**Kick-off: metal-gear mini servo for model aircraft and cars**

A large maker of radio-controlled models wants a second source for the small position servo that moves its control surfaces and steering. We would supply 100,000 a year. The buyer reopens the price every year, so I want a factory cost of no more than US$5.50, with room to come down.

**What it must do**
- Run from the receiver's 4.8 to 6 V.
- At 6 V: 0.45 N m at stall (4.6 kg at a 10 mm horn) and 425°/s.
- Hold 0.15 N m for as long as the pilot asks.
- Turn at least 90° in all for pulses of 1 to 2 ms, and stop mechanically before anything inside is damaged.
- Stand both a pull and a push on the horn.

**What it must fit**
- An opening of 29.5 x 13.5 mm in a plate. Servos sit side by side, so the 13.5 mm width also holds above the plate.
- Two screws on the centre line, 35.5 mm apart, with rubber bushes that need 4.3 mm holes and 2.7 mm side openings.
- Output axis on the centre line, 7.8 mm from the midpoint of the screws, toward the lead.
- At most 16.5 mm above the plate's face, 22 mm below it and 45 mm long over everything but the loose lead.
- The buyer's horns: 25-tooth spline, 5.9 mm across, M2.5 screw.
- A three-wire lead with a JR-type plug, 2.54 mm pitch.
- At most 25 g with the lead.

It works in a dry compartment.

**Our shop**

We mould small plastics and cut small gears. Our finest hob is module 0.3. The closest we can place moulded holes is within a zone 0.1 mm across, and only after correcting the mould.

## Design

**What the motor has to be geared by**

The output needs 0.45 N m and 425°/s, which is 71 rpm. A stock brushed motor of 12 x 10 x 15 mm gives 3 mN m at stall and 24,000 rpm at 6 V. I take 64% efficiency for four small gear meshes.
- Torque needs at least 0.45 / (0.003 × 0.64) = 234:1.
- Speed allows at most 24,000 / 71 = 338:1.

I choose 289:1. At stall that gives 0.003 × 289 × 0.64 = 0.555 N m, or about 0.52 after losses in the electronics. Free speed is 24,000 × 6 / 289 = 498°/s.

Holding 0.15 N m takes 0.81 mN m at the motor, so 1.4 × 0.81 / 3 = 0.38 A. In a 4.3 Ω winding that is 0.6 W. I estimate a rise of 40 K.

**Four stages in a 13 mm width**

Three stages would need fewer parts. Even at 234:1, each stage would be 6.2:1, so a 7-tooth pinion would need a 43-tooth wheel. At module 0.3 its pitch circle is 12.9 mm, while 0.8 mm walls leave 11.9 mm in the 13.5 mm space. Four stages of 7:30, 7:27, 8:32 and 8:35 keep every wheel under 11 mm.

Pinions with so few teeth would be undercut at the root. A 25° tooth needs a profile shift of only 0.375 for 7 teeth and 0.29 for 8; a 20° tooth needs 0.59 and 0.53. I use 25°, with shifts of 0.53 and 0.3.

**Where everything stands**

The motor stands upright beside the position sensor, with the gears above both. Laid flat, the motor would need a bevel or face gear to turn the drive upward, which our hobs don't cut.

The first gear pin goes 16.7 mm from the output, where its wheel just clears the end wall. The three centre distances from there add up to 17.2 mm, so the pins form a slight zigzag. Pin 2 then lands only 1.5 mm from the motor's axis, so a moulded dome over the motor pinion carries it.

**A case that holds the pins in line**

The case has three parts: a middle case with a gear deck, a top cover and a bottom cover. Two parts would need a loose gear plate, which adds another joint to the pins' alignment. A machined aluminium middle case would place the pins better, but the price aim rules out milling each one from solid. All three parts are moulded in PA6-GF30, with 0.8 mm walls, and none needs a slide in its mould.

The 1 mm hardened pins are pressed into the deck and slip into the cover. Only pin 3, beside the output, fits closely there, in a brass bush reamed to 1.01 mm. With a 0.1 mm position zone in each moulding, three close holes would not reliably meet three pins. Even 1.08 mm holes for pins 1 and 2 would let the second mesh briefly lose continuous contact at stall, in about one servo in eight by estimate.

The seats of pins 1 and 2 are therefore drilled after moulding, in a jig set on pin 3's seat, to a zone of 0.03 mm. Pin and hole then stand at most 0.03 mm apart, which a 1.06 mm hole in the cover takes up. The second mesh keeps contact with its centres up to 0.07 mm too far apart. The drilling uses at most 0.03 of that and the plays 0.039, together 0.069.

**Gears that a hob can reach**

A hob cannot cut a pinion right up against a larger wheel. Each compound gear is therefore two pieces. The pinion is hobbed over its full length, its teeth are turned down at one end, and that end is pressed into a broached wheel.

The motor pinion and the first gear are free-cutting brass, for cost. The second and third gears and the output gear are 42CrMo4 bar at about 30 HRC, which can be reamed, broached and hobbed as bought.

The last mesh carries 0.45 / 0.00525 = 86 N. I estimate 260 MPa in the output gear's tooth roots. Brass would keep this long turned part cheap, but with a yield of 310 it is too weak for a stop hit at speed, where the rotor's momentum comes on top of the stall torque, and stripped teeth would leave an aircraft or car out of control. The output gear is therefore cut from 42CrMo4 like its pinion, with over twice the yield, and so are the second and third wheels, whose thinner teeth take the same blow.

Steel gears need light press fits: 0.01 mm between wheel and pinion, and 0.005 for the stop pin. The brass wheel's 0.03 mm would load a steel one to some 1,100 MPa, past its yield.

**The output shaft**

The horn spline has the same hobbing problem beside the bearing seat. It is a separate shaft, cut from drawn 25-tooth brass rod and pressed into the output gear. A brass knurl would not bite the steel bore, so the seat is plain and 0.015 mm tight; I estimate that it holds 1.5 N m by friction.

A 45 N pull sideways on the horn acts 4.8 mm above the upper bearing's middle, and the bearings are 9.3 mm apart. That puts 45 × 14.1 / 9.3 = 68 N on the upper bearing and 23 N on the lower, before tooth forces. The upper one is a 6 x 10 x 2.5 mm ball bearing, which also takes a pull along the shaft. The lower one is a 3 mm sintered bronze bush. A push lands on a moulded collar under the gear after 0.1 mm of play.

A 1.5 mm steel pin in the gear, 3.5 mm from the axis, meets moulded cradles at ±90°. At 0.45 N m it presses with 129 N, about 70 MPa on the nylon.

**Sensing the angle**

A 5 kΩ potentiometer sits directly under the output, so no gear play comes between them. A magnet and sensor chip would not wear, but costs more and would sit 11.2 mm from the motor's axis and its magnets. The potentiometer turns through 220°, so the stops act 20° before its own ends. An acetal sleeve joins the two shafts, with a light press on both flats.

**Board and wires**

One 0.8 mm board lies beside the motor, clamped between ribs and posts. It carries a microcontroller and a motor bridge rated at 4 A peak, against 2.5 A on a full-speed reversal. Its components aren't in the model yet. Motor and sensor wires have slack loops, so the board lifts out for soldering. The lead passes through a TPE grommet whose 3.5 x 1.05 mm slot grips the 3.6 x 1.2 mm ribbon when the case closes.

**Putting it together**

1. The bush and motor enter the middle case from below. Gear 1 slides in sideways under the dome.
2. The pins are pressed in, then gear 3, gear 2 and the output go on from above.
3. The top cover goes on with its bearing and bush, and the servo is turned over.
4. The potentiometer is pressed onto the output by its back, and only then screwed down. I estimate 25 to 60 N for that press and 18 N for what its ear can bear. Anyone changing gears must support it in the same way.
5. The board, grommet and bottom cover follow, with four 1.4 x 22 mm screws.

**Check against the brief**

- **Opening and width:** the 29 x 13 mm case meets both, against 29.5 x 13.5. The soft grommet stands out 5.7 mm, so the servo must go in tipped, lead end first; that is to be tested in the buyer's plate.
- **Length, height above, depth below:** met, at 40.2, 14.5 and 19.2 mm against 45, 16.5 and 22.
- **Screws, output position, horn and plug:** met, made to the given sizes: 4.3 mm holes with 2.7 mm openings, 35.5 mm apart; axis at 7.8 mm; 25 teeth on 5.9 mm, M2.5; 2.54 mm pitch.
- **Mass:** met, 22 g with the lead against 25.
- **Stall torque:** the drive gives about 0.52 N m at 6 V and 0.41 at 4.8 V. Tooth strength is to be tested: at 0.52 N m I estimate 300 MPa in the output gear, against a yield of over 620 in its steel. Brass, at 310, would leave little margin for a knock on the horn.
- **Speed:** 498°/s free at full voltage; to be tested with the real losses.
- **Holding 0.15 N m:** to be tested for temperature.
- **Travel:** the stops allow 180°. The 90° for normal pulses depends on control software still to be written. Hitting a stop at speed can overload the cradles: at twice 0.45 N m they bear 140 MPa, against about 110 for this nylon once it has drawn moisture from the air. The software must therefore slow the output and end its travel at 85° either way, 5° before the stops. Whether the steel teeth and the cradles stand a hit at full speed, as when the sensor fails, is to be tested. By the sum above the cradles would not, so they first need at least 1.3 times the bearing area, or metal faces.
- **Pull and push on the horn:** both have a path into the case; to be tested.
- **Supply:** to be tested at both voltages.
- **Dry compartment:** met with greased gears and no seals.
- **Hob and hole limits:** the hob's is met, at module 0.3. The teeth of the second mesh cannot take up the moulded holes' 0.1 mm, so the seats of pins 1 and 2 are drilled. Its centres then open by at most 0.069 mm of the 0.07 they can take, which leaves almost nothing over. Damp air swells the nylon by an estimated 0.2%, or 0.01 mm between these two pins. That makes 0.079, so the worst servos can still briefly lose contact at stall. The first mesh can too: the motor's pilot hole is left as moulded, so its centres can open by 0.05 + 0.015 + 0.039 = 0.104 mm, against about 0.075. Before release that hole must be bored in the same jig, and both meshes redrawn with centres at least 0.01 mm closer or with longer teeth. Whether the jig holds its 0.03 mm in this nylon is to be tested on a first lot.
- **Cost:** not costed; parts, drilling and assembly must be priced against the US$5.50 before release. The moulded case, stock motor and potentiometer serve it; the steel gears and drilled seats add to it.

Play at the horn is about 1.3° by estimate, the result of coarse teeth and loose pins.

design.py (build123d, millimetres) builds the pieces and their assembly, and ends with product, the parts list, where each made piece names the folder of its shop programs. Its other words: bodies: what moves as one, the first standing still; joins: how the copies of a body hold; joints: a tree, each at 0 in the pose drawn; stops: copies that meet at the end of a range; couples: gears, screws, belts and cables; cables: drawn only; order: each copy with the way it comes from, and how far; show: about six seconds of the product at work; yearly: how many are made in a year; spec: the ratings, loads, sizes and flows of such a product; drives: what moves each axis; tools: tool points with their payload; tolerances: datums, sizes and fits that matter, by piece. Part 1 of 2:

FILE: design.py
"""Metal-gear mini servo, 4.8 to 6 V, 0.45 N m: three-part case, four-stage spur train, potentiometer feedback."""
from math import acos, atan2, cos, degrees, dist, radians, sin, tan

from build123d import *


UP = (Align.CENTER, Align.CENTER, Align.MIN)
DOWN = (Align.CENTER, Align.CENTER, Align.MAX)
SIDES = (1, -1)

# ---------------------------------------------------------------- case
case_l, case_w, case_r = 29, 13, 1.3
low_seam, high_seam = 3.4, 18
wall, case_draft, cover_draft = 0.8, 0.55, 1
seam_break, edge_r, inside_r = 0.1, 0.25, 0.3
screw_x, screw_y = 12.95, 4.95
screw_d, screw_l, screw_head_d, screw_head_h = 1.4, 22, 2.5, 0.8
screw_pitch, screw_dome_r, recess_d, recess_foot_d, recess_w = 0.45, 0.4, 1.5, 0.4, 0.35
screw_hole_d, screw_pilot_d, screw_boss_r, screw_tip_room = 1.6, 1.15, 1.6, 0.7
notch_x, notch_y, notch_r = 11.6, 3.6, 0.8
lip_w, lip_h, lip_play, cover_boss_r = 0.8, 0.8, 0.03, 1.4
fit_play, ring_tight = 0.1, 0.03  # play of a moulded pocket, and interference of the output's bearings in nylon
lead_in, entry = 0.1, 0.3  # chamfers: where the wall is thin, and where a part must find its way
side_tongue_l, end_tongue_l, tongue_t = 3, 4, 0.5
deck_z = 16.8  # underside of the gear deck

ledge_z, roof_z, roof_t = 26.2, 28.1, 0.9
step_x, step_r, bump_x, bump_r = -10.15, 0.5, -8.9, 3.4
frame_x0, frame_x1, frame_w, frame_z, frame_bump_r = -9.4, 0.3, 11.5, 28.7, 2.8
label_x, label_l, label_w, label_t, label_recess, label_gap, die_cut_r = -4.5, 7.5, 9.5, 0.1, 0.3, 0.1, 0.5
ring_d, ring_z, crown_d, crown_z, shaft_hole_d = 12.1, 29.0, 9.8, 29.7, 6.5
tab_span, tab_w, tab_z, tab_t, tab_r = 40, 11.3, 19.2, 1.8, 1.2
tab_holes, tab_hole_d, tab_slot_w, tab_edge_r = 35.5, 4.3, 2.7, 0.15
gusset_w, gusset_h, gusset_top_x, gusset_foot_x, gusset_edge_r, gusset_nose_r = 1.0, 1.1, 16.2, 17.2, 0.3, 0.8

# ---------------------------------------------------------------- gear train
# Each stage: teeth, profile shift and outside diameter of pinion and wheel, then centre distance, the wheel's face width and each gear's tooth thinning.
# 289:1 in all. Contact ratios are 1.2, 1.2, 1.3 and 1.3, and stay over 1 with the centres 0.07 too far apart; at stall the plays open them by 0.039.
stages = {1: (7, 30, 0.53, -0.7, 2.89, 9.24, 5.5, 0.6, 0.02), 2: (7, 27, 0.53, -1, 2.89, 8.11, 4.95, 1.2, 0.02),
          3: (8, 32, 0.3, -0.9, 3.12, 9.58, 5.8, 1.4, 0.02), 4: (8, 35, 0.3, -0.3, 3.12, 10.96, 6.45, 3.7, 0.01)}
module, pressure_angle = 0.3, 25
pinion_teeth, wheel_teeth, pinion_shift, wheel_shift, pinion_od, wheel_od, centres, face_w, backlash = ({k: stage[i] for k, stage in stages.items()} for i in range(9))
ratios = {k: wheel_teeth[k] / pinion_teeth[k] for k in stages}
output_x, motor_x, zigzag = 7.8, bump_x + centres[1], 15  # pin 1 stands under the half-round boss, pin 2 so many degrees off the centre line
pin_d, long_pin_l, short_pin_l = 1, 10, 8
pin_l, pin_z = {1: long_pin_l, 2: short_pin_l, 3: long_pin_l}, {1: 17.2, 2: 19.25, 3: 17.45}
pin_seat_tight, pin_seat_play, pin_end_play = 0.01, 0.06, 0.15  # pressed into the deck, slipped into the cover; pin 3 is the close one, in its bush
pin_seat_position = {1: 0.03, 2: 0.03, 3: 0.1}  # zones in deck and cover: 1 and 2 are drilled in a jig set on seat 3, whose core pins are corrected after the first shots
pin_boss_r, pad_r = 1.35, 0.8
pin_bush_d, pin_bush_l, pin_bush_tight, pin_bush_play = 2, 1.5, 0.02, 0.01
pin_play, pin_tight, end_play, tip_room, gear_room = 0.02, 0.015, 0.1, 0.15, 0.2  # end play at each end of a pinion
wheel_z = {1: 18.05, 2: 22.2, 3: 20.45, 4: 22.2}
pinion_z, pinion_l = {1: wheel_z[1], 2: wheel_z[3], 3: wheel_z[3]}, {1: 5.5, 2: 2.95, 3: 5.55}
pinion_edge = {1: lead_in, 2: lead_in, 3: entry}  # chamfer of the free end; the third pinion's tips pass under the bearing's outer ring
seat_d, seat_tight = {1: 2.4, 2: 2.7, 3: 2.7}, {1: 0.03, 2: 0.01, 3: 0.01}  # the pinion's teeth are turned down to a spline that drives its wheel; steel wheels take a lighter press
socket_pilot_d, tooth_over = {1: 1.8, 2: 2.05, 3: 2.05}, 0.02
seat_l, wheel_hub_d = {1: 1.2, 2: face_w[2], 3: face_w[3]}, 4  # the thin first wheel has a hub
relief_d = {1: 1.1}  # the brass pinion's bore is relieved under its wheel, whose press fit closes it
motor_pinion_z, motor_pinion_l = 17.7, 1
nest_r, nest_z = wheel_od[1] / 2 + tip_room, wheel_z[1] - gear_room
dome_r, dome_gap_z, dome_z = 2.9, wheel_z[1] + face_w[1] + gear_room, wheel_z[3] - gear_room

# ---------------------------------------------------------------- output
spline_d, spline_root_d, spline_teeth, spline_over = 5.9, 5.3, 25, 0.06  # 25T servo horn spline
spline_z, spline_top, spline_chamfer, neck_d = 30.4, 33.7, 0.5, 5
horn_thread, horn_pitch, horn_thread_l, horn_hole_l, horn_sink_d = 2.5, 0.45, 4.5, 5.4, 3  # M2.5 horn screw
bearing_bore, bearing_od, bearing_w, bearing_z, bearing_split_d = 6, 10, 2.5, 26, 8  # MR106
journal_d, journal_top, shoulder_d = 5.99, 29.75, 6.6
hub_bore, shaft_tight, hub_l, pilot_bore, pilot_l, pilot_play, shaft_z = 3.5, 0.015, 5.85, 4, 3, 0.01, 24
reamer_stock, reamer_room, drill_point = 0.2, 0.5, 118
bush_bore, bush_od, bush_l = 3, 5, 3  # ISO 2795
bush_z = dome_z - wall - bush_l
stub_d, stub_z, stub_flat, stub_flat_l = bush_bore - 0.03, 14.7, 2.4, 1.7
output_boss_d, output_boss_z, thrust_d, thrust_bore, thrust_z = 6.6, dome_z - tip_room, 5.2, 3.3, wheel_z[4] - end_play
stop_d, stop_tight, stop_l, stop_r, stop_depth, travel = 1.5, 0.005, 4, 3.5, 2.2, 90
stop_block_l, stop_block_w, stop_block_z, cradle_depth, cradle_play = 3.2, 9.9, thrust_z - gear_room, 0.45, 0.04

# ---------------------------------------------------------------- motor, potentiometer and coupling
motor_d, motor_flats, motor_l, motor_nose_d, motor_nose_h, motor_shaft_d = 12, 10, 15, 4, 0.7, 1
collar_h, nose_play = 2.5, 0.02
motor_tag_x, motor_tag_y, motor_tag_l, motor_tag_w, motor_tag_drop = 3.3, 3.3, 1.2, 0.8, 0.7
can_edge, bush_play = 0.2, 0.03
pot_d, pot_h, pot_z, pot_bush_d, pot_bush_h = 8.6, 4, 11.5, 5, 1
pot_shaft_d, pot_shaft_flat, pot_shaft_h, pot_flat_l = 1.8, 1.3, 3, 1.8
pot_ear, pot_ear_w, pot_ear_t, pot_boss_d, pot_screw_l = (-4.3, 3.9), 2.6, 1, 2.8, 4
pot_tag_y, pot_tag_pitch, pot_tag_l, pot_tag_w, pot_tag_t = 3.6, 1.4, 1, 0.8, 0.3
coupling_d, coupling_h, coupling_z = 4.6, 3.5, pot_z + pot_shaft_h - pot_flat_l
coupling_tight, flat_tight = 0.03, 0.07  # no play is left on the flats
pad_l, pad_w, pad_t = 5, 8, 1.5

# ---------------------------------------------------------------- board and inner wires
board_z, board_t, board_w, board_x0, board_x1 = 3.1, 0.8, 11.2, 0.9, 12.5
board_corner_x, board_corner_y, board_gap, board_r = 11.25, 3.25, 0.25, 0.5
board_rests, rest_l, rest_y = (1.5, 9.8), 0.8, 5.0
lead_pad_x, pot_pad_y, motor_pad_x, motor_pad_y = 10.5, 4.35, 3.9, 0.7
motor_wire_d, motor_loop_r, motor_loop_x = 0.6, 1.9, 8.5
pot_wire_d, pot_loop_r, pot_loop_y, pot_loop_z, pot_loop_tilt = 0.5, 1.6, -2.8, 6.6, 22

# ---------------------------------------------------------------- lead, grommet and plug
wire_d, lead_z = 1.2, 2.5
grommet_notch, grommet_neck, grommet_slot = (4.8, 2.4), (5, 2.7), (3.5, 1.05)  # squeezed by the covers, it grips the lead
grommet_inner, grommet_collar, grommet_flange = (6, 3.3), (5.8, 3.3), (6.8, 4.2)
grommet_root, grommet_tip, grommet_r, grommet_edge_r = (6.2, 3.6), (4.9, 2.5), 0.4, 0.25
grommet_inner_t, grommet_collar_t, grommet_flange_t, grommet_l = 0.8, 0.7, 1.0, 5.7
plug_l, plug_w, plug_t, plug_pitch = 14.5, 7.8, 2.5, 2.54  # JR servo plug for 0.64 mm square pins
plug_collar_l, plug_collar_w, plug_collar_t = 5.1, 8.0, 3.0
plug_cell, plug_mouth, plug_front_t, plug_key = 1.6, 1.1, 0.8, 0.35
plug_window_x, plug_window_l, plug_window_w, plug_lance_x, plug_lance_w = 8.7, 2.2, 7, 5.3, 1.4
plug_edge, plug_entry_l = 0.2, 1
contact_x, contact_l, contact_w, contact_pin, contact_grip_l = 3.7, 10, 1.4, 0.64, 4.5
contact_seam_l, contact_seam_w, contact_play, latch_l, latch_h = 3.8, 0.3, 0.04, 1.1, 0.3
plug_at, plug_yaw, plug_roll = (26.5, -27.2, 2.55), 4, -12
coil_slant = 11
coils = [(27.5, -1.0, 9.6), (22.7, -3.8, 14.5), (16.0, -7.3, 5.8), (23.9, -6.1, 0.8),
         (28.4, -7.0, 8.0), (20.4, -9.1, 13.4), (15.4, -11.7, 5.0), (22.8, -12.8, 0.8),
         (27.5, -13.6, 8.1), (20.8, -13.6, 13.4), (14.7, -15.5, 4.4), (22.0, -17.5, 0.8),
         (27.7, -17.4, 6.8), (21.4, -17.9, 13.3), (15.1, -19.4, 5.6), (23.4, -21.7, 0.9),
         (27.3, -22.9, 11.5), (20.0, -24.4, 14.5), (16.9, -26.5, 6.7)]

corners = [(sx * screw_x, sy * screw_y) for sx in SIDES for sy in SIDES]
pot_screw_at = (output_x + pot_ear[0], pot_ear[1])


def level(z):
    return Plane.XY.offset(z)


def edges_at(builder, z):
    """The level edges at height z."""
    return builder.edges().filter_by(Plane.XY).filter_by(lambda edge: abs(edge.center().Z - z) < 0.01)


def polar(r, angle, about=(0, 0)):
    return about[0] + r * cos(radians(angle)), about[1] + r * sin(radians(angle))


def heading(start, end):
    return degrees(atan2(end[1] - start[1], end[0] - start[0]))


def meeting(start, start_r, end, end_r):
    """The point at those distances from start and end, on the right of the way between them."""
    span = dist(start, end)
    return polar(start_r, heading(start, end) - degrees(acos((start_r ** 2 + span ** 2 - end_r ** 2) / (2 * start_r * span))), start)


# The axes of the train: 0 is the motor, 1 to 3 are the gear pins, 4 is the output.
axes = {0: (motor_x, 0), 1: (bump_x, 0), 4: (output_x, 0)}
axes[2] = polar(centres[2], zigzag, axes[1])
axes[3] = meeting(axes[2], centres[3], axes[4], centres[4])


def rib_plan(z, start, end, width=wall):
    """A straight band from one point to another, at height z."""
    with BuildSketch(level(z)) as plan:
        with Locations(Location(start, heading(start, end))):
            Rectangle(dist(start, end), width, align=(Align.MIN, Align.CENTER))
    return plan.sketch


def flatted(z, d, across):
    """A round with one flat toward +X, at height z."""
    with BuildSketch(level(z)) as plan:
        Circle(d / 2)
        with Locations((across - d / 2, 0)):
            Rectangle(d, d, align=(Align.MIN, Align.CENTER), mode=Mode.SUBTRACT)
    return plan.sketch


def case_plan(z, inset=0.0):
    """The case's outline at height z, drawn in by inset."""
    with BuildSketch(level(z)) as plan:
        RectangleRounded(case_l - 2 * inset, case_w - 2 * inset, max(case_r - inset, 0.3))
    return plan.sketch


def room_plan(z, lean=0.0, boss_r=screw_boss_r):
    """The room inside the walls at height z, less the four screw bosses, drawn in by lean."""
    with BuildSketch(level(z)) as plan:
        Rectangle(case_l - 2 * (wall + lean), case_w - 2 * (wall + lean))
        with Locations(*[(sx * (screw_x + boss_r), sy * (screw_y + boss_r)) for sx in SIDES for sy in SIDES]):
            RectangleRounded(4 * boss_r + 2 * lean, 4 * boss_r + 2 * lean, boss_r + lean, mode=Mode.SUBTRACT)
        fillet([v for axis in (Axis.X, Axis.Y) for end in (0, -1) for v in plan.vertices().group_by(axis)[end]], inside_r)
    return plan.sketch


def room(z0, z1, angle, boss_r=screw_boss_r):
    """The core's shape for a room from its mouth at z0 to its rounded floor at z1, with that draft on its walls."""
    with BuildPart() as core:
        loft([room_plan(z0, 0, boss_r), room_plan(z1, abs(z1 - z0) * tan(radians(angle)), boss_r)], ruled=True)
        fillet(edges_at(core, z1), edge_r)
    return core.part


def motor_plan(z, grow=0.0):
    """The motor can's section: a circle with two flats."""
    with BuildSketch(level(z)) as plan:
        Circle(motor_d / 2 + grow)
        Rectangle(2 * motor_d, motor_flats + 2 * grow, mode=Mode.INTERSECT)
    return plan.sketch


def dome_opening(z):
    """The pilot hole for the motor's nose, widened where the boss of pin 2 overhangs wheel 1, so that the core can form the dome's roof."""
    with BuildSketch(level(z)) as plan:
        with Locations(axes[2]):
            Circle(pin_boss_r)
        with Locations(axes[1]):
            Circle(nest_r, mode=Mode.INTERSECT)
        with Locations(axes[0]):
            Circle((motor_nose_d + nose_play) / 2)
    return plan.sketch


def tooth_points(teeth, x, outside_d, thinning):
    """Radius and half angle of a tooth at its root, and at the start, middle and tip of its involute; x is the profile shift."""
    alpha, pitch_r = radians(pressure_angle), module * teeth / 2
    base_r, root_r = pitch_r * cos(alpha), pitch_r - (1.25 - x) * module
    at_base = degrees((module * (radians(90) + 2 * x * tan(alpha)) - thinning) / (2 * pitch_r) + tan(alpha) - alpha)
    start_r = max(base_r, root_r)
    radii = [start_r, 0.6 * start_r + 0.2 * outside_d, outside_d / 2]
    flank = [(r, at_base - degrees(tan(acos(base_r / r)) - acos(base_r / r))) for r in radii]
    return (root_r, flank[0][1]), flank


def gear_plan(teeth, x, outside_d, thinning):
    """An involute gear's outline, with a tooth on +X."""
    (root_r, root_half), flank = tooth_points(teeth, x, outside_d, thinning)
    (start_r, _), _, (tip_r, tip_half) = flank
    pitch = 360 / teeth
    with BuildSketch() as plan:
        with BuildLine():
            for middle in (k * pitch for k in range(teeth)):
                for side in SIDES:
                    ThreePointArc(*[polar(r, middle + side * half) for r, half in flank])
                    if start_r > root_r:
                        Line(polar(root_r, middle + side * root_half), polar(start_r, middle + side * root_half))
                CenterArc((0, 0), tip_r, middle - tip_half, 2 * tip_half)
                CenterArc((0, 0), root_r, middle + root_half, pitch - 2 * root_half)
        make_face()
    return plan.sketch


def pinion_plan(stage, over=0.0):
    """The pinion's teeth, running out so far beyond its diameter."""
    return gear_plan(pinion_teeth[stage], pinion_shift[stage], pinion_od[stage] + over, backlash[stage])


def wheel_plan(stage):
    return gear_plan(wheel_teeth[stage], wheel_shift[stage], wheel_od[stage], backlash[stage])


def wheel_socket(gear):
    """Corners of the splined hole in a wheel, a press fit on the turned-down teeth of its pinion."""
    teeth = pinion_teeth[gear + 1]
    (_, root_half), (_, middle, (tip_r, tip_half)) = tooth_points(teeth, pinion_shift[gear + 1], seat_d[gear], backlash[gear + 1])
    flank = [(socket_pilot_d[gear] / 2, root_half), middle, (tip_r - seat_tight[gear] / 2, tip_half)]
    side = [(r, half - degrees(seat_tight[gear] / 4 / r)) for r, half in flank]
    tooth = [(r, -half) for r, half in side] + [(side[-1][0], 0)] + side[::-1]
    return [polar(r, k * 360 / teeth + half) for k in range(teeth) for r, half in tooth]


def spline_corners():
    """Corners of the horn spline's vee teeth, which run out just beyond its diameter."""
    return [polar(spline_root_d / 2 if k % 2 else spline_d / 2 + spline_over, k * 180 / spline_teeth) for k in range(2 * spline_teeth)]


def turned(profile):
    """The half section of a turned piece, from its corners (radius, z)."""
    with BuildSketch(Plane.XZ) as section:
        Polygon(*profile, align=None)
    return section.sketch


def point_length(drill_d):
    return drill_d / 2 / tan(radians(drill_point / 2))


def drilled(drill_d, z0, z1):
    """The half section of a blind drilled hole, at full size from z0 to z1."""
    tip = z1 + point_length(drill_d) * (1 if z1 > z0 else -1)
    return turned([(0, z0), (drill_d / 2, z0), (drill_d / 2, z1), (0, tip)])


def mounting_tabs():
    """The two slotted tabs and their rounded gussets, as one bar through the cover."""
    tab_top = tab_z + tab_t
    gusset_root_x = gusset_foot_x + (gusset_foot_x - gusset_top_x) * tab_t / gusset_h
    with BuildPart() as tabs:
        with BuildSketch(level(tab_z)):
            RectangleRounded(tab_span, tab_w, tab_r)
            with GridLocations(tab_holes, 0, 2, 1):
                Circle(tab_hole_d / 2, mode=Mode.SUBTRACT)
            with GridLocations(tab_span, 0, 2, 1):
                Rectangle(tab_span - tab_holes, tab_slot_w, mode=Mode.SUBTRACT)
        extrude(amount=tab_t)
        fillet(edges_at(tabs, tab_top), tab_edge_r)
        with BuildPart() as gussets:
            with BuildSketch(*[Plane.XZ.offset(side * (tab_w - gusset_w) / 2) for side in SIDES]) as flank:
                Polygon((-gusset_root_x, tab_z), (gusset_root_x, tab_z), (gusset_top_x, tab_top + gusset_h), (-gusset_top_x, tab_top + gusset_h), align=None)
                fillet(flank.vertices().group_by(Axis.Y)[-1], gusset_nose_r)
            extrude(amount=gusset_w / 2, both=True)
            fillet(gussets.edges().filter_by(Plane.XZ).filter_by_position(Axis.Z, tab_z + gusset_edge_r, ledge_z), gusset_edge_r)
    return tabs.part


def make_top_cover():
    """Gear cover with the mounting tabs, the bearing seat and the seats that hold the upper ends of the gear pins."""
    slope = tan(radians(cover_draft))
    attic_z, ceiling_z, wheel_room_r = ledge_z - roof_t - edge_r, roof_z - roof_t, wheel_od[4] / 2 + tip_room
    boss_z = {k: pinion_z[k] + pinion_l[k] + end_play for k in pin_z}
    step_lean, attic_w = (roof_z - tab_z) * slope, case_w - 2 * (wall + (attic_z - high_seam) * slope)
    with BuildPart() as cover:
        extrude(case_plan(tab_z), amount=high_seam - tab_z, taper=cover_draft)
        extrude(case_plan(tab_z), amount=ledge_z - tab_z, taper=cover_draft)
        fillet(cover.faces().sort_by(Axis.Z)[-1].edges(), edge_r)
        # The roof rises from the ledge: round about the output, square with a half-round boss at the far end.
        with BuildSketch(level(tab_z)) as roof:
            with BuildLine():
                Polyline((output_x, case_w / 2), (step_x - step_lean, case_w / 2), (step_x - step_lean, -case_w / 2), (output_x, -case_w / 2))
                ThreePointArc((output_x, -case_w / 2), (output_x + case_w / 2, 0), (output_x, case_w / 2))
            make_face()
            fillet(roof.vertices().group_by(Axis.X)[0], step_r)
        extrude(amount=roof_z - tab_z, dir=(0, 0, 1), taper=cover_draft)
        with Locations((bump_x, 0, ledge_z)):
            Cylinder(bump_r, roof_z - ledge_z, align=UP)
        fillet(edges_at(cover, roof_z), edge_r)
        chamfer(cover.faces().sort_by(Axis.Z)[0].edges(), seam_break)
        # Stepped boss over the bearing
        with Locations((output_x, 0, roof_z)):
            Cylinder(ring_d / 2, ring_z - roof_z, align=UP)
        fillet(cover.faces().sort_by(Axis.Z)[-1].edges(), edge_r)
        with Locations((output_x, 0, ring_z)):
            Cylinder(crown_d / 2, crown_z - ring_z, align=UP)
        fillet(cover.faces().sort_by(Axis.Z)[-1].edges(), seam_break)
        # Label frame, with the round boss that backs pin 1
        with BuildSketch(level(roof_z)):
            with Locations(((frame_x0 + frame_x1) / 2, 0)):
                RectangleRounded(frame_x1 - frame_x0, frame_w, edge_r)
            with Locations((bump_x, 0)):
                Circle(frame_bump_r)
        extrude(amount=frame_z - roof_z)
        fillet(edges_at(cover, frame_z), seam_break)
        with Locations((label_x, 0, frame_z)):
            Box(label_l + 2 * label_gap, label_w + 2 * label_gap, label_recess, align=DOWN, mode=Mode.SUBTRACT)
        add(mounting_tabs())
        # Gear room
        add(room(high_seam, ledge_z - roof_t, cover_draft, cover_boss_r), mode=Mode.SUBTRACT)
        with BuildPart(mode=Mode.SUBTRACT) as attic:
            with BuildSketch(level(attic_z)):
                with Locations(((step_x + wall + output_x) / 2, 0)):
                    RectangleRounded(output_x - step_x - wall, attic_w, inside_r)
            extrude(amount=ceiling_z - attic_z, taper=cover_draft)
            fillet(edges_at(attic, ceiling_z), edge_r)
        with Locations((bump_x, 0, ledge_z - roof_t)):
            Cone(bump_r - wall, bump_r - wall - (roof_z - ledge_z) * slope, roof_z - ledge_z, align=UP, mode=Mode.SUBTRACT)
        # Bosses of the bearing and the pins, tied by ribs
        with Locations((output_x, 0, boss_z[3])):
            Cylinder(bearing_od / 2 + wall, ceiling_z - boss_z[3], align=UP)
        with Locations((output_x, 0, high_seam)):
            Cone(wheel_room_r + (boss_z[3] - high_seam) * tan(radians(case_draft)), wheel_room_r, boss_z[3] - high_seam, align=UP, mode=Mode.SUBTRACT)
        for k in (1, 3):
            extrude(rib_plan(ceiling_z, axes[2], axes[k]), amount=boss_z[k] + gear_room - ceiling_z)
        for k, boss_r in ((1, pin_boss_r), (2, pin_boss_r), (3, pin_bush_d / 2 + wall)):
            with Locations((*axes[k], boss_z[k])):
                Cone(boss_r, boss_r + (ceiling_z - boss_z[k]) * slope, ceiling_z - boss_z[k], align=UP)
        # Press seat of the bearing, with a shoulder for the outer ring only
        with Locations((output_x, 0, bearing_z)):
            Cylinder((bearing_od - ring_tight) / 2, bearing_w, align=UP, mode=Mode.SUBTRACT)
            Cone(bearing_od / 2 + entry, bearing_od / 2 - lead_in, entry + lead_in, align=UP, mode=Mode.SUBTRACT)
            Cylinder(bearing_split_d / 2 + gear_room, bearing_w + gear_room, align=UP, mode=Mode.SUBTRACT)
            Cylinder(shaft_hole_d / 2, crown_z - bearing_z, align=UP, mode=Mode.SUBTRACT)
        # Seats of pins 1 and 2, and of the bush for pin 3
        for k in (1, 2):
            with Locations((*axes[k], boss_z[k])):
                Cylinder((pin_d + pin_seat_play) / 2, pin_z[k] + pin_l[k] + pin_end_play - boss_z[k], align=UP, mode=Mode.SUBTRACT)
                Cone(pin_d / 2 + entry, pin_d / 2, entry, align=UP, mode=Mode.SUBTRACT)
        with Locations((*axes[3], boss_z[3])):
            Cylinder((pin_bush_d - pin_bush_tight) / 2, pin_bush_l, align=UP, mode=Mode.SUBTRACT)
        # Pilots for the case screws
        with Locations(*[(x, y, high_seam) for x, y in corners]):
            Cylinder(screw_pilot_d / 2, ledge_z - roof_t - high_seam, align=UP, mode=Mode.SUBTRACT)
            Cone(screw_hole_d / 2, screw_pilot_d / 2 - lead_in, 3 * lead_in, align=UP, mode=Mode.SUBTRACT)
    return cover.part


def make_middle_case():
    """Body with the gear deck on top and the seats of motor, potentiometer and board under it."""
    slope = tan(radians(case_draft))
    lip_y = case_w / 2 - wall - lip_play
    with BuildPart() as case:
        extrude(case_plan(low_seam), amount=high_seam - low_seam, taper=case_draft)
        chamfer(case.faces().sort_by(Axis.Z)[0].edges(), seam_break)
        add(room(low_seam, deck_z, case_draft), mode=Mode.SUBTRACT)
        # Motor collar
        with BuildSketch(level(deck_z)):
            with Locations((motor_x, 0)):
                Circle(motor_d / 2 + wall)
                Rectangle(case_l, case_w - wall, mode=Mode.INTERSECT)
        extrude(amount=-collar_h)
        # Potentiometer seat and screw boss
        with BuildSketch(level(pot_z)):
            with Locations((output_x, 0)):
                Circle(output_boss_d / 2)
            with Locations(pot_screw_at):
                Circle(pot_boss_d / 2)
        extrude(amount=deck_z - pot_z, taper=-case_draft)
        extrude(rib_plan(pot_z, pot_screw_at, (pot_screw_at[0], (case_w - wall) / 2)), amount=deck_z - pot_z, taper=-case_draft)
        extrude(Pos(motor_x, 0) * motor_plan(deck_z, fit_play), amount=pot_z - deck_z, mode=Mode.SUBTRACT)
        # Ribs that the board lies against
        rib_h, rib_w = deck_z - board_z - board_t, (case_w - wall) / 2 - rest_y
        with BuildSketch(level(board_z + board_t)):
            with Locations(*[(x, side * (rest_y + rib_w / 2 - rib_h * slope / 2)) for x in board_rests for side in SIDES]):
                Rectangle(rest_l, rib_w - rib_h * slope)
        extrude(amount=rib_h, taper=-case_draft)
        # Lips that locate the top cover
        with BuildPart() as lips:
            with BuildSketch(level(high_seam)):
                RectangleRounded(2 * (screw_x - cover_boss_r - lip_play), 2 * lip_y, entry + lead_in)
            extrude(amount=lip_h)
            chamfer(edges_at(lips, high_seam + lip_h), entry)
            Box(case_l, 2 * (lip_y - lip_w), 2 * ledge_z, mode=Mode.SUBTRACT)
        # Half-round nest that centres wheel 1 for its pin, and the dome over the motor pinion, which carries pin 2
        extrude(rib_plan(high_seam, axes[1], (axes[2][0], 0), 2 * lip_y - lip_w), amount=lip_h)
        with BuildSketch(level(high_seam)):
            with Locations(axes[0]):
                Circle(dome_r)
            with Locations(axes[2]):
                Circle(pin_boss_r + wall)
        extrude(amount=dome_z - high_seam)
        with Locations((*axes[1], nest_z)):
            Cylinder(nest_r, dome_z - nest_z, align=UP, mode=Mode.SUBTRACT)
        extrude(dome_opening(dome_gap_z), amount=dome_z - dome_gap_z)
        extrude(dome_opening(deck_z), amount=dome_gap_z - deck_z, mode=Mode.SUBTRACT)
        # Boss of pin 3, braced by a cross of ribs
        with Locations((*axes[3], high_seam)):
            Cylinder(pin_boss_r, dome_z - high_seam, align=UP)
        for end in (polar(dome_r - lead_in, heading(axes[0], axes[3]), axes[0]), axes[4], *[(axes[3][0], side * (lip_y - lip_w / 2)) for side in SIDES]):
            extrude(rib_plan(high_seam, axes[3], end), amount=dome_z - high_seam)
        # Output boss with the collar that takes a push on the horn, and the stop block with two cradles for the stop pin; both give way to wheel 3
        with Locations((output_x, 0, high_seam)):
            Cylinder(output_boss_d / 2, output_boss_z - high_seam, align=UP)
            Cylinder(thrust_d / 2, thrust_z - high_seam, align=UP)
        with BuildSketch(level(high_seam)):
            with Locations((output_x - stop_d / 2 + cradle_depth, 0)):
                Rectangle(stop_block_l, stop_block_w, align=(Align.MAX, Align.CENTER))
        extrude(amount=stop_block_z - high_seam, taper=case_draft)
        with Locations(*[(output_x + cradle_play, side * stop_r, output_boss_z) for side in SIDES]):
            Cylinder(stop_d / 2 + cradle_play, stop_l, align=UP, mode=Mode.SUBTRACT)
        with Locations((*axes[3], dome_z)):
            Cylinder(wheel_od[3] / 2 + tip_room, thrust_z - dome_z, align=UP, mode=Mode.SUBTRACT)
        extrude(rib_plan(dome_z, axes[4], axes[3], thrust_bore), amount=thrust_z - dome_z, mode=Mode.SUBTRACT)
        # Thrust pads, and the press seats of the pins
        for k in pin_z:
            with Locations((*axes[k], pinion_z[k] - end_play)):
                Cylinder(pad_r, gear_room - end_play, align=DOWN)
                Cylinder((pin_d - pin_seat_tight) / 2, pinion_z[k] - end_play - pin_z[k], align=DOWN, mode=Mode.SUBTRACT)
                Cone(pin_d / 2 - lead_in, pin_d / 2 + lead_in, 2 * lead_in, align=DOWN, mode=Mode.SUBTRACT)
        # One core pin forms the potentiometer's pilot and, in line above it, the press seat of the output bush
        pilot_r = (pot_bush_d + fit_play) / 2
        with Locations((output_x, 0, pot_z)):
            Cone(pilot_r, pilot_r - (bush_z - pot_z) * slope, bush_z - pot_z, align=UP, mode=Mode.SUBTRACT)
            Cone(pot_bush_d / 2 + entry, pot_bush_d / 2, entry, align=UP, mode=Mode.SUBTRACT)
            Cylinder((bush_od - ring_tight) / 2, bush_z + bush_l - pot_z, align=UP, mode=Mode.SUBTRACT)
            Cylinder(thrust_bore / 2, thrust_z - pot_z, align=UP, mode=Mode.SUBTRACT)
        with Locations((*pot_screw_at, pot_z)):
            Cylinder(screw_pilot_d / 2, pot_screw_l - pot_ear_t + screw_tip_room, align=UP, mode=Mode.SUBTRACT)
        with Locations(*[(x, y, low_seam) for x, y in corners]):
            Cylinder(screw_hole_d / 2, high_seam - low_seam, align=UP, mode=Mode.SUBTRACT)
        with Locations((case_l / 2, 0, lead_z)):
            Box(4 * wall, *grommet_notch, mode=Mode.SUBTRACT)
    return case.part


def make_bottom_cover():
    """Tray with the four corner recesses for the screw heads."""
    inner_y = case_w / 2 - wall
    with BuildPart() as cover:
        extrude(case_plan(low_seam), amount=-low_seam, taper=cover_draft)
        fillet(cover.faces().sort_by(Axis.Z)[0].edges(), edge_r)
        chamfer(cover.faces().sort_by(Axis.Z)[-1].edges(), seam_break)
        with BuildSketch():
            with Locations(*[(sx * (notch_x + case_r * 2), sy * (notch_y + case_r * 2)) for sx in SIDES for sy in SIDES]):
                RectangleRounded(case_r * 4, case_r * 4, notch_r)
        extrude(amount=screw_head_h, mode=Mode.SUBTRACT)
        # Hollow, with the wall carried round the recesses
        extrude(room_plan(low_seam), amount=screw_head_h + wall - low_seam, mode=Mode.SUBTRACT)
        extrude(room_plan(wall, boss_r=screw_x - notch_x + wall - seam_break), amount=screw_head_h, mode=Mode.SUBTRACT)
        # Tongues that enter the middle case, and posts that hold the board against its ribs
        for z0, z1, play in ((wall, low_seam, 0), (low_seam, low_seam + lip_h, lip_play)):
            with BuildSketch(level(z0)):
                with Locations(*[(screw_boss_r + 2 * inside_r - screw_x, side * (inner_y - (tongue_t + play) / 2)) for side in SIDES]):
                    Rectangle(side_tongue_l, tongue_t - play, align=(Align.MIN, Align.CENTER))
                with Locations((wall + (tongue_t + play - case_l) / 2, 0)):
                    Rectangle(tongue_t - play, end_tongue_l)
            extrude(amount=z1 - z0)
        with BuildSketch(level(wall)):
            with Locations(*[(x, side * (rest_y + inner_y) / 2) for x in board_rests for side in SIDES]):
                Rectangle(rest_l, inner_y - rest_y)
        extrude(amount=board_z - wall)
        with Locations(*[(x, y, 0) for x, y in corners]):
            Cylinder(screw_hole_d / 2, low_seam, align=UP, mode=Mode.SUBTRACT)
        with Locations((case_l / 2, 0, lead_z)):
            Box(4 * wall, *grommet_notch, mode=Mode.SUBTRACT)
    return cover.part


def shaft_profile():
    """Outside of the spline shaft, from the seat's end at z = 0 up to the spline's top."""
    seat_r, pilot_r, pilot_z = (hub_bore + shaft_tight) / 2, (pilot_bore - pilot_play) / 2, journal_top - pilot_l + end_play
    outline = [(seat_r - entry, shaft_z), (seat_r, shaft_z + entry), (seat_r, pilot_z), (pilot_r, pilot_z + 2 * lead_in), (pilot_r, journal_top),
               (neck_d / 2, journal_top), (neck_d / 2, spline_z), (spline_d / 2, spline_z + 2 * lead_in),
               (spline_d / 2, spline_top - spline_chamfer), (spline_d / 2 - spline_chamfer, spline_top)]
    return [(r, z - shaft_z) for r, z in outline]


def make_spline_shaft():
    """Cut from drawn 25-tooth rod and pressed into the output gear, as no hob runs out beside the journal"""
    length = spline_top - shaft_z
    with BuildPart() as shaft:
        with BuildSketch():
            Polygon(*spline_corners(), align=None)
        extrude(amount=length)
        revolve(turned([(0, 0), *shaft_profile(), (0, length)]), Axis.Z, mode=Mode.INTERSECT)
        with Locations((0, 0, length)):
            CounterSinkHole(horn_thread / 2, horn_sink_d / 2, horn_thread_l, 90)
        revolve(drilled(horn_thread - horn_pitch, length, length - horn_hole_l), Axis.Z, mode=Mode.SUBTRACT)
    return shaft.part


def hub_profile():
    """Outside of the output gear above its wheel, from the journal's top down; z = 0 is the wheel's underside."""
    top, shoulder = journal_top - wheel_z[4], bearing_z - wheel_z[4]
    return [(journal_d / 2 - entry, top), (journal_d / 2, top - entry), (journal_d / 2, shoulder), (shoulder_d / 2, shoulder), (shoulder_d / 2, face_w[4])]


def stub_profile():
    """Outside of the output gear below its wheel, from the stub's end up."""
    end = stub_z - wheel_z[4]
    return [(stub_d / 2 - entry, end), (stub_d / 2, end + entry), (stub_d / 2, 0)]


def make_output_gear():
    """Last wheel, in one piece with the journal for the ball bearing above and the stub for the bush below."""
    top, end = journal_top - wheel_z[4], stub_z - wheel_z[4]
    with BuildPart() as gear:
        extrude(wheel_plan(4), amount=face_w[4])
        revolve(turned([(0, top), *hub_profile(), (0, face_w[4])]), Axis.Z)
        revolve(turned([(0, end), *stub_profile(), (0, 0)]), Axis.Z)
        with Locations((0, 0, top)):
            Hole(hub_bore / 2, hub_l)
            CounterSinkHole(pilot_bore / 2, pilot_bore / 2 + 2 * lead_in, pilot_l, 90)
        for bore, depth in ((pilot_bore, pilot_l), (hub_bore, hub_l)):
            revolve(drilled(bore - reamer_stock, top, top - depth - reamer_room), Axis.Z, mode=Mode.SUBTRACT)
        # The flat that turns the potentiometer faces the stop pin: the track's middle is the middle of the travel
        with Locations((stub_flat - stub_d / 2, 0, end)):
            Box(stub_d, stub_d, stub_flat_l, align=(Align.MIN, Align.CENTER, Align.MIN), mode=Mode.SUBTRACT)
        revolve(Pos(stop_r, 0) * drilled(stop_d - stop_tight, 0, stop_depth), Axis((stop_r, 0, 0), (0, 0, 1)), mode=Mode.SUBTRACT)
    return gear.part


def wheel(gear):
    """Wheel of a compound gear"""
    with BuildPart() as part:
        extrude(wheel_plan(gear), amount=face_w[gear])
        Cylinder(wheel_hub_d / 2, seat_l[gear], align=UP)
        with BuildSketch():
            Polygon(*wheel_socket(gear), align=None)
        extrude(amount=seat_l[gear], mode=Mode.SUBTRACT)
    return part.part


def pinion_profile(gear):
    """Outside of a pinion's blank, from the end of the wheel's seat to the free end."""
    seat_r, outside_r, length, edge = seat_d[gear] / 2, pinion_od[gear + 1] / 2, pinion_l[gear], pinion_edge[gear]
    return [(seat_r - lead_in, 0), (seat_r, lead_in), (seat_r, seat_l[gear]), (outside_r, seat_l[gear]), (outside_r, length - edge), (outside_r - edge, length)]


def pinion(gear):
    """Pinion of a compound gear, with the seat for its wheel at z = 0"""
    length = pinion_l[gear]
    with BuildPart() as part:
        extrude(pinion_plan(gear + 1, tooth_over), amount=length)
        revolve(turned([(0, 0), *pinion_profile(gear), (0, length)]), Axis.Z, mode=Mode.INTERSECT)
        with Locations(level(length), Plane.XY.reverse()):
            CounterSinkHole((pin_d + pin_play) / 2, pin_d / 2 + lead_in, length, 90)
        if gear in relief_d:
            Cylinder(relief_d[gear] / 2, seat_l[gear], align=UP, mode=Mode.SUBTRACT)
    return part.part


def make_first_wheel():
    return wheel(1)


def make_second_wheel():
    return wheel(2)


def make_third_wheel():
    return wheel(3)


def make_first_pinion():
    return pinion(1)


def make_second_pinion():
    return pinion(2)


def make_third_pinion():
    return pinion(3)


def make_motor_pinion():
    """Pressed on the motor's shaft"""
    with BuildPart() as part:
        extrude(pinion_plan(1), amount=motor_pinion_l)
        Hole((motor_shaft_d - pin_tight) / 2)
    return part.part


def make_pin_bush():
    """Spreads the load of pin 3 over twice its width of nylon"""
    with BuildPart() as part:
        Cylinder(pin_bush_d / 2, pin_bush_l, align=UP)
        chamfer(part.faces().sort_by(Axis.Z)[-1].edges(), lead_in)
        with Locations(Plane.XY.reverse()):
            CounterSinkHole((pin_d + pin_bush_play) / 2, pin_d / 2 + 2 * lead_in, pin_bush_l, 90)
    return part.part


def make_coupling():
    """Sleeve with two D-holes, a light press fit on the potentiometer's shaft below and the output's stub above; each goes in one way only.
    It is captive between the shoulders of their flats"""
    with BuildPart() as part:
        Cylinder(coupling_d / 2, coupling_h, align=UP)
        extrude(flatted(0, pot_shaft_d - coupling_tight, pot_shaft_flat - flat_tight), amount=pot_flat_l, mode=Mode.SUBTRACT)
        extrude(flatted(pot_flat_l, stub_d - coupling_tight, stub_flat - flat_tight), amount=coupling_h, mode=Mode.SUBTRACT)
        chamfer(part.faces().sort_by(Axis.Z)[-1].inner_wires()[0].edges(), entry)
    return part.part


def make_grommet():
    """Strain relief; x = 0 is the outside of the end wall, which its groove straddles."""
    root_x = grommet_collar_t + grommet_flange_t
    with BuildPart() as part:
        with BuildSketch(Plane.YZ.offset(grommet_collar_t)):
            RectangleRounded(*grommet_flange, grommet_r)
        extrude(amount=grommet_flange_t)
        fillet(part.edges().filter_by(Plane.YZ), grommet_edge_r)
        for x, size in ((root_x, grommet_root), (grommet_l, grommet_tip)):
            with BuildSketch(Plane.YZ.offset(x)):
                RectangleRounded(*size, grommet_r)
        loft()
        fillet(part.faces().sort_by(Axis.X)[-1].edges(), grommet_edge_r)
        for x, size, length in ((0, grommet_collar, grommet_collar_t), (-wall - grommet_inner_t, grommet_inner, grommet_inner_t)):
            with BuildSketch(Plane.YZ.offset(x)):
                RectangleRounded(*size, grommet_r)
            extrude(amount=length)
        with Locations((-wall / 2, 0, 0)):
            Box(wall, *grommet_neck)
        with BuildSketch(Plane.YZ):
            SlotOverall(*grommet_slot)
        extrude(amount=grommet_l, both=True, mode=Mode.SUBTRACT)
    return part.part


def make_label():
    with BuildPart() as part:
        with BuildSketch():
            RectangleRounded(label_l, label_w, die_cut_r)
        extrude(amount=label_t)
    return part.part


def make_motor_pad():
    """Insulating foam that presses the motor up into its seat"""
    with BuildPart() as part:
        with BuildSketch():
            RectangleRounded(pad_l, pad_w, die_cut_r)
        extrude(amount=pad_t)
    return part.part


def board_plan():
    """The board's outline: round the motor at one end, between the screw bosses at the other."""
    with BuildSketch() as plan:
        with Locations((board_x0, 0)):
            Rectangle(board_x1 - board_x0, board_w, align=(Align.MIN, Align.CENTER))
        with Locations((motor_x, 0)):
            Circle(motor_d / 2 + board_gap, mode=Mode.SUBTRACT)
        with Locations(*[(board_corner_x + 2 * screw_boss_r, side * (board_corner_y + 2 * screw_boss_r)) for side in SIDES]):
            RectangleRounded(4 * screw_boss_r, 4 * screw_boss_r, screw_boss_r - board_r, mode=Mode.SUBTRACT)
    return plan.sketch


def make_board():
    with BuildPart() as part:
        extrude(board_plan(), amount=board_t)
    return part.part


# ---------------------------------------------------------------- bought parts
def make_motor():
    """Can, nose and two solder tags; z = 0 is the front face"""
    with BuildPart() as part:
        extrude(motor_plan(0), amount=-motor_l)
        chamfer(part.faces().sort_by(Axis.Z)[-1].edges(), can_edge)
        Cylinder(motor_nose_d / 2, motor_nose_h, align=UP)
        chamfer(part.faces().sort_by(Axis.Z)[-1].edges(), can_edge)
        with Locations(*[(motor_tag_x, side * motor_tag_y, -motor_l) for side in SIDES]):
            Box(motor_tag_l, motor_tag_w, motor_tag_drop, align=DOWN)
        with Locations((0, 0, motor_nose_h)):
            Cylinder((motor_shaft_d + bush_play) / 2, motor_l, align=DOWN, mode=Mode.SUBTRACT)
    return part.part


def make_motor_shaft():
    """The motor's turning part"""
    with BuildPart() as part:
        with Locations((0, 0, motor_pinion_z + motor_pinion_l - deck_z)):
            Cylinder(motor_shaft_d / 2, motor_pinion_z + motor_pinion_l - deck_z + motor_l - motor_nose_h - end_play, align=DOWN)
        chamfer(part.faces().sort_by(Axis.Z)[-1].edges(), lead_in)
    return part.part


def make_potentiometer():
    """Body with pilot bush, fixing ear and three tags; z = 0 is the mounting face"""
    with BuildPart() as part:
        Cylinder(pot_d / 2, pot_h, align=DOWN)
        Cylinder(pot_bush_d / 2, pot_bush_h, align=UP)
        with BuildSketch():
            SlotCenterPoint((pot_ear[0] / 2, pot_ear[1] / 2), pot_ear, pot_ear_w)
            with Locations(pot_ear):
                Circle(screw_hole_d / 2, mode=Mode.SUBTRACT)
        extrude(amount=-pot_ear_t)
        with Locations(*[(k * pot_tag_pitch, pot_tag_y, -pot_h) for k in (-1, 0, 1)]):
            Box(pot_tag_w, pot_tag_t, pot_tag_l, align=DOWN)
        with Locations((0, 0, pot_bush_h)):
            Cylinder((pot_shaft_d + bush_play) / 2, pot_h, align=DOWN, mode=Mode.SUBTRACT)
    return part.part

def make_potentiometer_shaft():
    """The potentiometer's turning part; its flat is toward +X at the middle of the track"""
    with BuildPart() as part:
        with Locations((0, 0, pot_shaft_h)):
            Cylinder(pot_shaft_d / 2, pot_shaft_h + pot_h - pot_bush_h - end_play, align=DOWN)
        chamfer(part.faces().sort_by(Axis.Z)[-1].edges(), 2 * lead_in)
        with Locations((pot_shaft_flat - pot_shaft_d / 2, 0, pot_shaft_h - pot_flat_l)):
            Box(pot_shaft_d, pot_shaft_d, pot_shaft_h, align=(Align.MIN, Align.CENTER, Align.MIN), mode=Mode.SUBTRACT)
    return part.part


def ring(bore, outside):
    """One half of the ball bearing; its balls and cage are left out"""
    with BuildPart() as part:
        Cylinder(outside / 2, bearing_w, align=UP)
        Hole(bore / 2)
        chamfer(part.edges().filter_by(GeomType.CIRCLE), lead_in)
    return part.part


def make_bearing_outer():
    return ring(bearing_split_d + bush_play, bearing_od)


def make_bearing_inner():
    return ring(bearing_bore, bearing_split_d - bush_play)


def make_output_bush():
    """Oil-filled plain bearing under the output gear"""
    with BuildPart() as part:
        Cylinder(bush_od / 2, bush_l, align=UP)
        Hole(bush_bore / 2)
        chamfer(part.edges().filter_by(GeomType.CIRCLE), 2 * lead_in)
    return part.part


def make_dowel(d, length):
    """Hardened and ground dowel pin"""
    with BuildPart() as part:
        Cylinder(d / 2, length, align=UP)
        chamfer(part.edges().filter_by(GeomType.CIRCLE), d / 10)
    return part.part


def make_screw(length):
    """Thread-forming pan head screw with a cross recess; z = 0 is the face under the head."""
    with BuildPart() as part:
        Cylinder(screw_head_d / 2, screw_head_h, align=UP)
        fillet(part.faces().sort_by(Axis.Z)[-1].edges(), screw_dome_r)
        Cylinder(screw_d / 2, length, align=DOWN)
        chamfer(part.faces().sort_by(Axis.Z)[0].edges(), screw_pitch / 2)
        with BuildSketch(Plane.XZ, Plane.YZ):
            Polygon((-recess_d / 2, screw_head_h), (-recess_foot_d / 2, lead_in), (recess_foot_d / 2, lead_in), (recess_d / 2, screw_head_h), align=None)
        extrude(amount=recess_w / 2, both=True, mode=Mode.SUBTRACT)
    return part.part


def make_plug():
    """Three-way housing; the wires enter at x = 0 on the line of the contacts."""
    ways = [k * plug_pitch for k in (-1, 0, 1)]
    with BuildPart() as part:
        Box(plug_l, plug_w, plug_t, align=(Align.MIN, Align.CENTER, Align.CENTER))
        chamfer(part.edges().filter_by(Axis.X).group_by(Axis.Z)[0], plug_key)
        chamfer(part.edges().filter_by(Axis.Z).group_by(Axis.X)[-1], plug_edge)
        with Locations((0, 0, plug_t / 2)):
            Box(plug_collar_l, plug_collar_w, plug_collar_t, align=(Align.MIN, Align.CENTER, Align.MAX))
        with Locations((0, 0, -plug_edge)):
            Box(plug_entry_l, plug_w - 2 * plug_edge, plug_t - plug_edge, align=(Align.MIN, Align.CENTER, Align.CENTER), mode=Mode.SUBTRACT)
        with BuildSketch(Plane.YZ):
            with Locations(*[(y, 0) for y in ways]):
                Rectangle(plug_cell, contact_w + contact_play)
        extrude(amount=plug_l - plug_front_t, mode=Mode.SUBTRACT)
        with BuildSketch(Plane.YZ):
            with Locations(*[(y, 0) for y in ways]):
                Rectangle(plug_mouth, plug_mouth)
        extrude(amount=plug_l, mode=Mode.SUBTRACT)
        # A window across the top, and the slots that free the three lances behind it
        with Locations((plug_window_x, 0, contact_w / 2 - latch_h)):
            Box(plug_window_l, plug_window_w, plug_t, align=(Align.MIN, Align.CENTER, Align.MIN), mode=Mode.SUBTRACT)
        with BuildSketch(level(contact_w / 2)):
            with Locations((plug_lance_x, 0)):
                Rectangle(plug_window_x - plug_lance_x, plug_window_w, align=(Align.MIN, Align.CENTER))
            with Locations(*[(plug_lance_x, y) for y in ways]):
                Rectangle(plug_window_x - plug_lance_x, plug_lance_w, align=(Align.MIN, Align.CENTER), mode=Mode.SUBTRACT)
        extrude(amount=plug_t, mode=Mode.SUBTRACT)
    return part.part


def make_contact():
    """Crimp socket for a 0.64 mm square pin; its raised box latches in front of the housing's lance."""
    with BuildPart() as part:
        Box(contact_l, contact_w, contact_w, align=(Align.MIN, Align.CENTER, Align.CENTER))
        with Locations((plug_window_x + contact_play - contact_x, 0, contact_w / 2)):
            Box(latch_l, contact_w, latch_h, align=(Align.MIN, Align.CENTER, Align.MIN))
        with Locations((contact_l, 0, 0)):
            Box(contact_grip_l, contact_pin, contact_pin, align=(Align.MAX, Align.CENTER, Align.CENTER), mode=Mode.SUBTRACT)
            Box(contact_seam_l, contact_seam_w, contact_w, align=(Align.MAX, Align.CENTER, Align.MIN), mode=Mode.SUBTRACT)
    return part.part


def meshed(turn, teeth, toward, mate_teeth):
    """The turn at which a mate that lies in the direction toward has a gap for this gear's tooth."""
    phase = (toward - turn) * teeth / 360
    return (toward + 180 - (0.5 - phase) * 360 / mate_teeth) % 360


gear_turn = {4: 0}
for gear_no in (3, 2, 1, 0):
    gear_turn[gear_no] = meshed(gear_turn[gear_no + 1], wheel_teeth[gear_no + 1], heading(axes[gear_no + 1], axes[gear_no]), pinion_teeth[gear_no + 1])

plug_place = Location(plug_at) * Rot(0, 0, plug_yaw) * Rot(plug_roll, 0, 0)


def on_pin(gear, z):
    return Location((*axes[gear], z), (0, 0, gear_turn[gear]))


if __name__ == "__main__":
    case_screw, long_pin, contact = make_screw(screw_l), make_dowel(pin_d, long_pin_l), make_contact()
    assembly = Compound(children=[
        Location((0, 0, 0)) * make_middle_case(),  # Middle case-1
        Location((0, 0, 0)) * make_top_cover(),  # Top cover-1
        Location((0, 0, 0)) * make_bottom_cover(),  # Bottom cover-1
        *[Location((x, y, screw_head_h), (180, 0, 0)) * case_screw for x, y in corners],  # Case screw
        Location((label_x, 0, frame_z - label_recess)) * make_label(),  # Label-1
        Location((output_x, 0, shaft_z)) * make_spline_shaft(),  # Spline shaft-1
        Location((output_x, 0, wheel_z[4])) * make_output_gear(),  # Output gear-1
        Location((output_x + stop_r, 0, wheel_z[4] + stop_depth - stop_l)) * make_dowel(stop_d, stop_l),  # Stop pin-1
        Location((output_x, 0, bearing_z)) * make_bearing_outer(),  # Bearing outer ring-1
        Location((output_x, 0, bearing_z)) * make_bearing_inner(),  # Bearing inner ring-1
        Location((output_x, 0, bush_z)) * make_output_bush(),  # Output bush-1
        *[Location((*axes[k], pin_z[k])) * long_pin for k in (1, 3)],  # Long gear pin
        Location((*axes[2], pin_z[2])) * make_dowel(pin_d, short_pin_l),  # Short gear pin-1
        Location((*axes[3], pinion_z[3] + pinion_l[3] + end_play)) * make_pin_bush(),  # Pin bush-1
        on_pin(1, wheel_z[1]) * make_first_wheel(),  # First wheel-1
        on_pin(1, pinion_z[1]) * make_first_pinion(),  # First pinion-1
        on_pin(2, wheel_z[2]) * make_second_wheel(),  # Second wheel-1
        on_pin(2, pinion_z[2] + pinion_l[2]) * Rot(180, 0, 0) * make_second_pinion(),  # Second pinion-1
        on_pin(3, wheel_z[3]) * make_third_wheel(),  # Third wheel-1
        on_pin(3, pinion_z[3]) * make_third_pinion(),  # Third pinion-1
        Location((motor_x, 0, deck_z)) * make_motor(),  # Motor-1
        Location((motor_x, 0, deck_z)) * make_motor_shaft(),  # Motor shaft-1
        Location((motor_x, 0, motor_pinion_z), (0, 0, gear_turn[0])) * make_motor_pinion(),  # Motor pinion-1
        Location((motor_x, 0, wall)) * make_motor_pad(),  # Motor pad-1
        Location((output_x, 0, pot_z)) * make_potentiometer(),  # Potentiometer-1
        Location((output_x, 0, pot_z)) * make_potentiometer_shaft(),  # Potentiometer shaft-1
        Location((*pot_screw_at, pot_z - pot_ear_t), (180, 0, 0)) * make_screw(pot_screw_l),  # Potentiometer screw-1
        Location((output_x, 0, coupling_z)) * make_coupling(),  # Coupling-1
        Location((0, 0, board_z)) * make_board(),  # Control board-1
        Location((case_l / 2, 0, lead_z)) * make_grommet(),  # Grommet-1
        plug_place * make_plug(),  # Plug housing-1
        *[plug_place * Location((contact_x, k * plug_pitch, 0)) * contact for k in (-1, 0, 1)],  # Plug contact
    ])


def point(v):
    return [round(c, 3) for c in v]


def route(*way):
    return [["case", point(at), point(toward)] for at, toward in way]


def lead_wire(k, steps=60):
    """One wire of the ribbon, from its pad through the grommet and the coils to its contact; k = 1 is the signal."""
    along, into_plug, mouth = Vector(1, 0, 0), Vector(*polar(1, plug_yaw)), Vector(case_l / 2 + grommet_l, 0, lead_z)
    middle = Spline(mouth, *coils, plug_at, tangents=(along, into_plug), tangent_scalars=(1, 1))
    across = Vector(*polar(1, 90 + coil_slant))
    way = [((lead_pad_x - 0.5, k * wire_d, lead_z), along), (mouth + (0, k * wire_d, 0), along)]
    for u in (i / steps for i in range(1, steps - 1)):
        toward = middle % u
        way.append((middle @ u + (across - toward * across.dot(toward)).normalized() * (k * wire_d), toward))
    return route(*way, *[((plug_place * Pos(x, k * plug_pitch)).position, into_plug) for x in (1, contact_x)])


def motor_wire(side):
    """From its tag in a flat loop under the board and up into its hole: the slack lets the board be soldered outside the case and lifted out."""
    r, z = motor_loop_r, board_z - motor_loop_r
    inner, middle, outer = (side * (motor_pad_y + k * r) for k in range(3))
    return route(((motor_x + motor_tag_x + motor_tag_l / 2, side * motor_tag_y, deck_z - motor_l - motor_tag_drop / 2), (1, 0, 0)),
                 ((motor_pad_x + r, outer, z), (1, 0, 0)), ((motor_loop_x, outer, z), (1, 0, 0)), ((motor_loop_x + r, middle, z), (0, -side, 0)),
                 ((motor_loop_x, inner, z), (-1, 0, 0)), ((motor_pad_x + r, inner, z), (-1, 0, 0)), ((motor_pad_x, inner, board_z), ABOVE))


def potentiometer_wire(k):
    """From its tag in a tilted loop across the case and down to its hole, with the same slack."""
    x, r, (aside, rise) = output_x + k * pot_tag_pitch, pot_loop_r, polar(pot_loop_r, pot_loop_tilt)
    over, under = pot_loop_z + rise, pot_loop_z - rise
    return route(((x, pot_tag_y - pot_tag_t / 2, over), (0, -1, 0)), ((x + aside, pot_loop_y, over), (0, -1, 0)),
                 ((x, pot_loop_y - r, pot_loop_z), (-aside / r, 0, -rise / r)), ((x - aside, pot_loop_y, under), (0, 1, 0)),
                 ((x, pot_pad_y - r, under), (0, 1, 0)), ((x, pot_pad_y, under - r), BELOW), ((x, pot_pad_y, board_z + board_t), BELOW))


def hinge(name, axis, z, **more):
    return {"name": name, "type": "hinge", "on": "case", "moves": name, "at": point((*axes[axis], z)), "axis": [0, 0, 1], **more}


def pin_seats(register_y, seat_z):
    """Places of the three pin seats, taken from the seam, the seat of pin 3 and the side on which the lip registers."""
    seats = {k: point((*axes[k], z)) for k, z in seat_z.items()}
    return {"datums": [point((0, (case_w - wall) / 2, high_seam)), seats[3], point((0, register_y, high_seam + entry))],
            "features": [{"at": at, "position": pin_seat_position[k]} for k, at in seats.items()]}


def screw(length):
    return {"bought": f"thread-forming pan head screw {screw_d} x {length}, cross recess", "material": "bolt steel 23MnB4", "finish": "nickel",
            "threads": [{"male": True, "d": screw_d, "pitch": -screw_pitch, "from": [0, 0, 0], "to": [0, 0, -length]}]}


def dowel(d, length):
    return {"bought": f"dowel pin ISO 8734 {d} x {length}, hardened and ground", "material": "stainless steel 420", "finish": "steel"}


def made(folder, material, finish):
    return {"folder": folder, "material": material, "finish": finish}


NYLON, BRASS, BLACK = "PA6-GF30", "brass C360", "#232426 plastic"
STEEL = "alloy steel 42CrMo4"  # bar as sold, quenched and tempered to about 30 HRC
MOTOR = "brushed DC motor N20, 12 x 10 x 15, 6 V 1.4 A stall, 24000 rpm, 3 mN m"
POTENTIOMETER = "servo potentiometer 5 kOhm linear, three-finger wiper, 220 degrees"
BEARING = "ball bearing MR106, 6 x 10 x 2.5"
ABOVE, BELOW = [0, 0, 1], [0, 0, -1]
GEAR_PINS = ["Long gear pin-1", "Short gear pin-1", "Long gear pin-2"]

product = {
    "name": "Metal-gear mini servo",
    "yearly": 100000,
    "pieces": {
        "Top cover": made("top_cover", NYLON, BLACK),
        "Middle case": made("middle_case", NYLON, BLACK),
        "Bottom cover": made("bottom_cover", NYLON, BLACK),
        "Spline shaft": made("spline_shaft", BRASS, "brass"),
        "Output gear": made("output_gear", STEEL, "steel"),
        "First wheel": made("first_wheel", BRASS, "brass"),
        "Second wheel": made("second_wheel", STEEL, "steel"),
        "Third wheel": made("third_wheel", STEEL, "steel"),
        "Motor pinion": made("motor_pinion", BRASS, "brass"),
        "First pinion": made("first_pinion", BRASS, "brass"),
        "Second pinion": made("second_pinion", STEEL, "steel"),
        "Third pinion": made("third_pinion", STEEL, "steel"),
        "Pin bush": made("pin_bush", BRASS, "brass"),
        "Coupling": made("coupling", "acetal (POM)", "white plastic"),
        "Grommet": made("grommet", "TPE", "black rubber"),
        "Label": made("label", "PET", "#18181a plastic"),
        "Motor pad": made("motor_pad", "foam", "dark grey foam"),
        "Control board": made("control_board", "FR4", "green"),
        "Case screw": screw(screw_l),
        "Potentiometer screw": screw(pot_screw_l),
        "Long gear pin": dowel(pin_d, long_pin_l),
        "Short gear pin": dowel(pin_d, short_pin_l),
        "Stop pin": dowel(stop_d, stop_l),
        "Bearing outer ring": {"bought": BEARING, "material": "bearing steel 100Cr6", "finish": "steel", "grams": 0.35},
        "Bearing inner ring": {"bought": BEARING, "material": "bearing steel 100Cr6", "finish": "steel", "grams": 0.25},
        "Output bush": {"bought": f"plain bearing bush ISO 2795 {bush_bore} x {bush_od} x {bush_l}, oil-filled", "material": "sintered bronze", "finish": "bronze"},
        "Motor": {"bought": MOTOR, "material": "steel", "finish": "zinc steel", "grams": 5.8},
        "Motor shaft": {"bought": MOTOR, "material": "steel", "finish": "steel", "grams": 0.1},
        "Potentiometer": {"bought": POTENTIOMETER, "material": "PBT-GF30", "finish": "#2f7d4a plastic", "grams": 0.7},
        "Potentiometer shaft": {"bought": POTENTIOMETER, "material": "brass", "finish": "brass", "grams": 0.15},
        "Plug housing": {"bought": "JR servo plug housing, 3 ways, 2.54 mm", "material": "PBT-GF30", "finish": BLACK, "grams": 0.25},
        "Plug contact": {"bought": "JR crimp socket contact, gold plated, 3 A", "material": "phosphor bronze", "finish": "gold", "grams": 0.06},
    },
    "bodies": {
        "case": ["Middle case-1"],
        "output": ["Spline shaft-1", "Output gear-1", "Stop pin-1", "Bearing inner ring-1", "Coupling-1", "Potentiometer shaft-1"],
        "third gear": ["Third wheel-1", "Third pinion-1"],
        "second gear": ["Second wheel-1", "Second pinion-1"],
        "first gear": ["First wheel-1", "First pinion-1"],
        "rotor": ["Motor shaft-1", "Motor pinion-1"],
    },
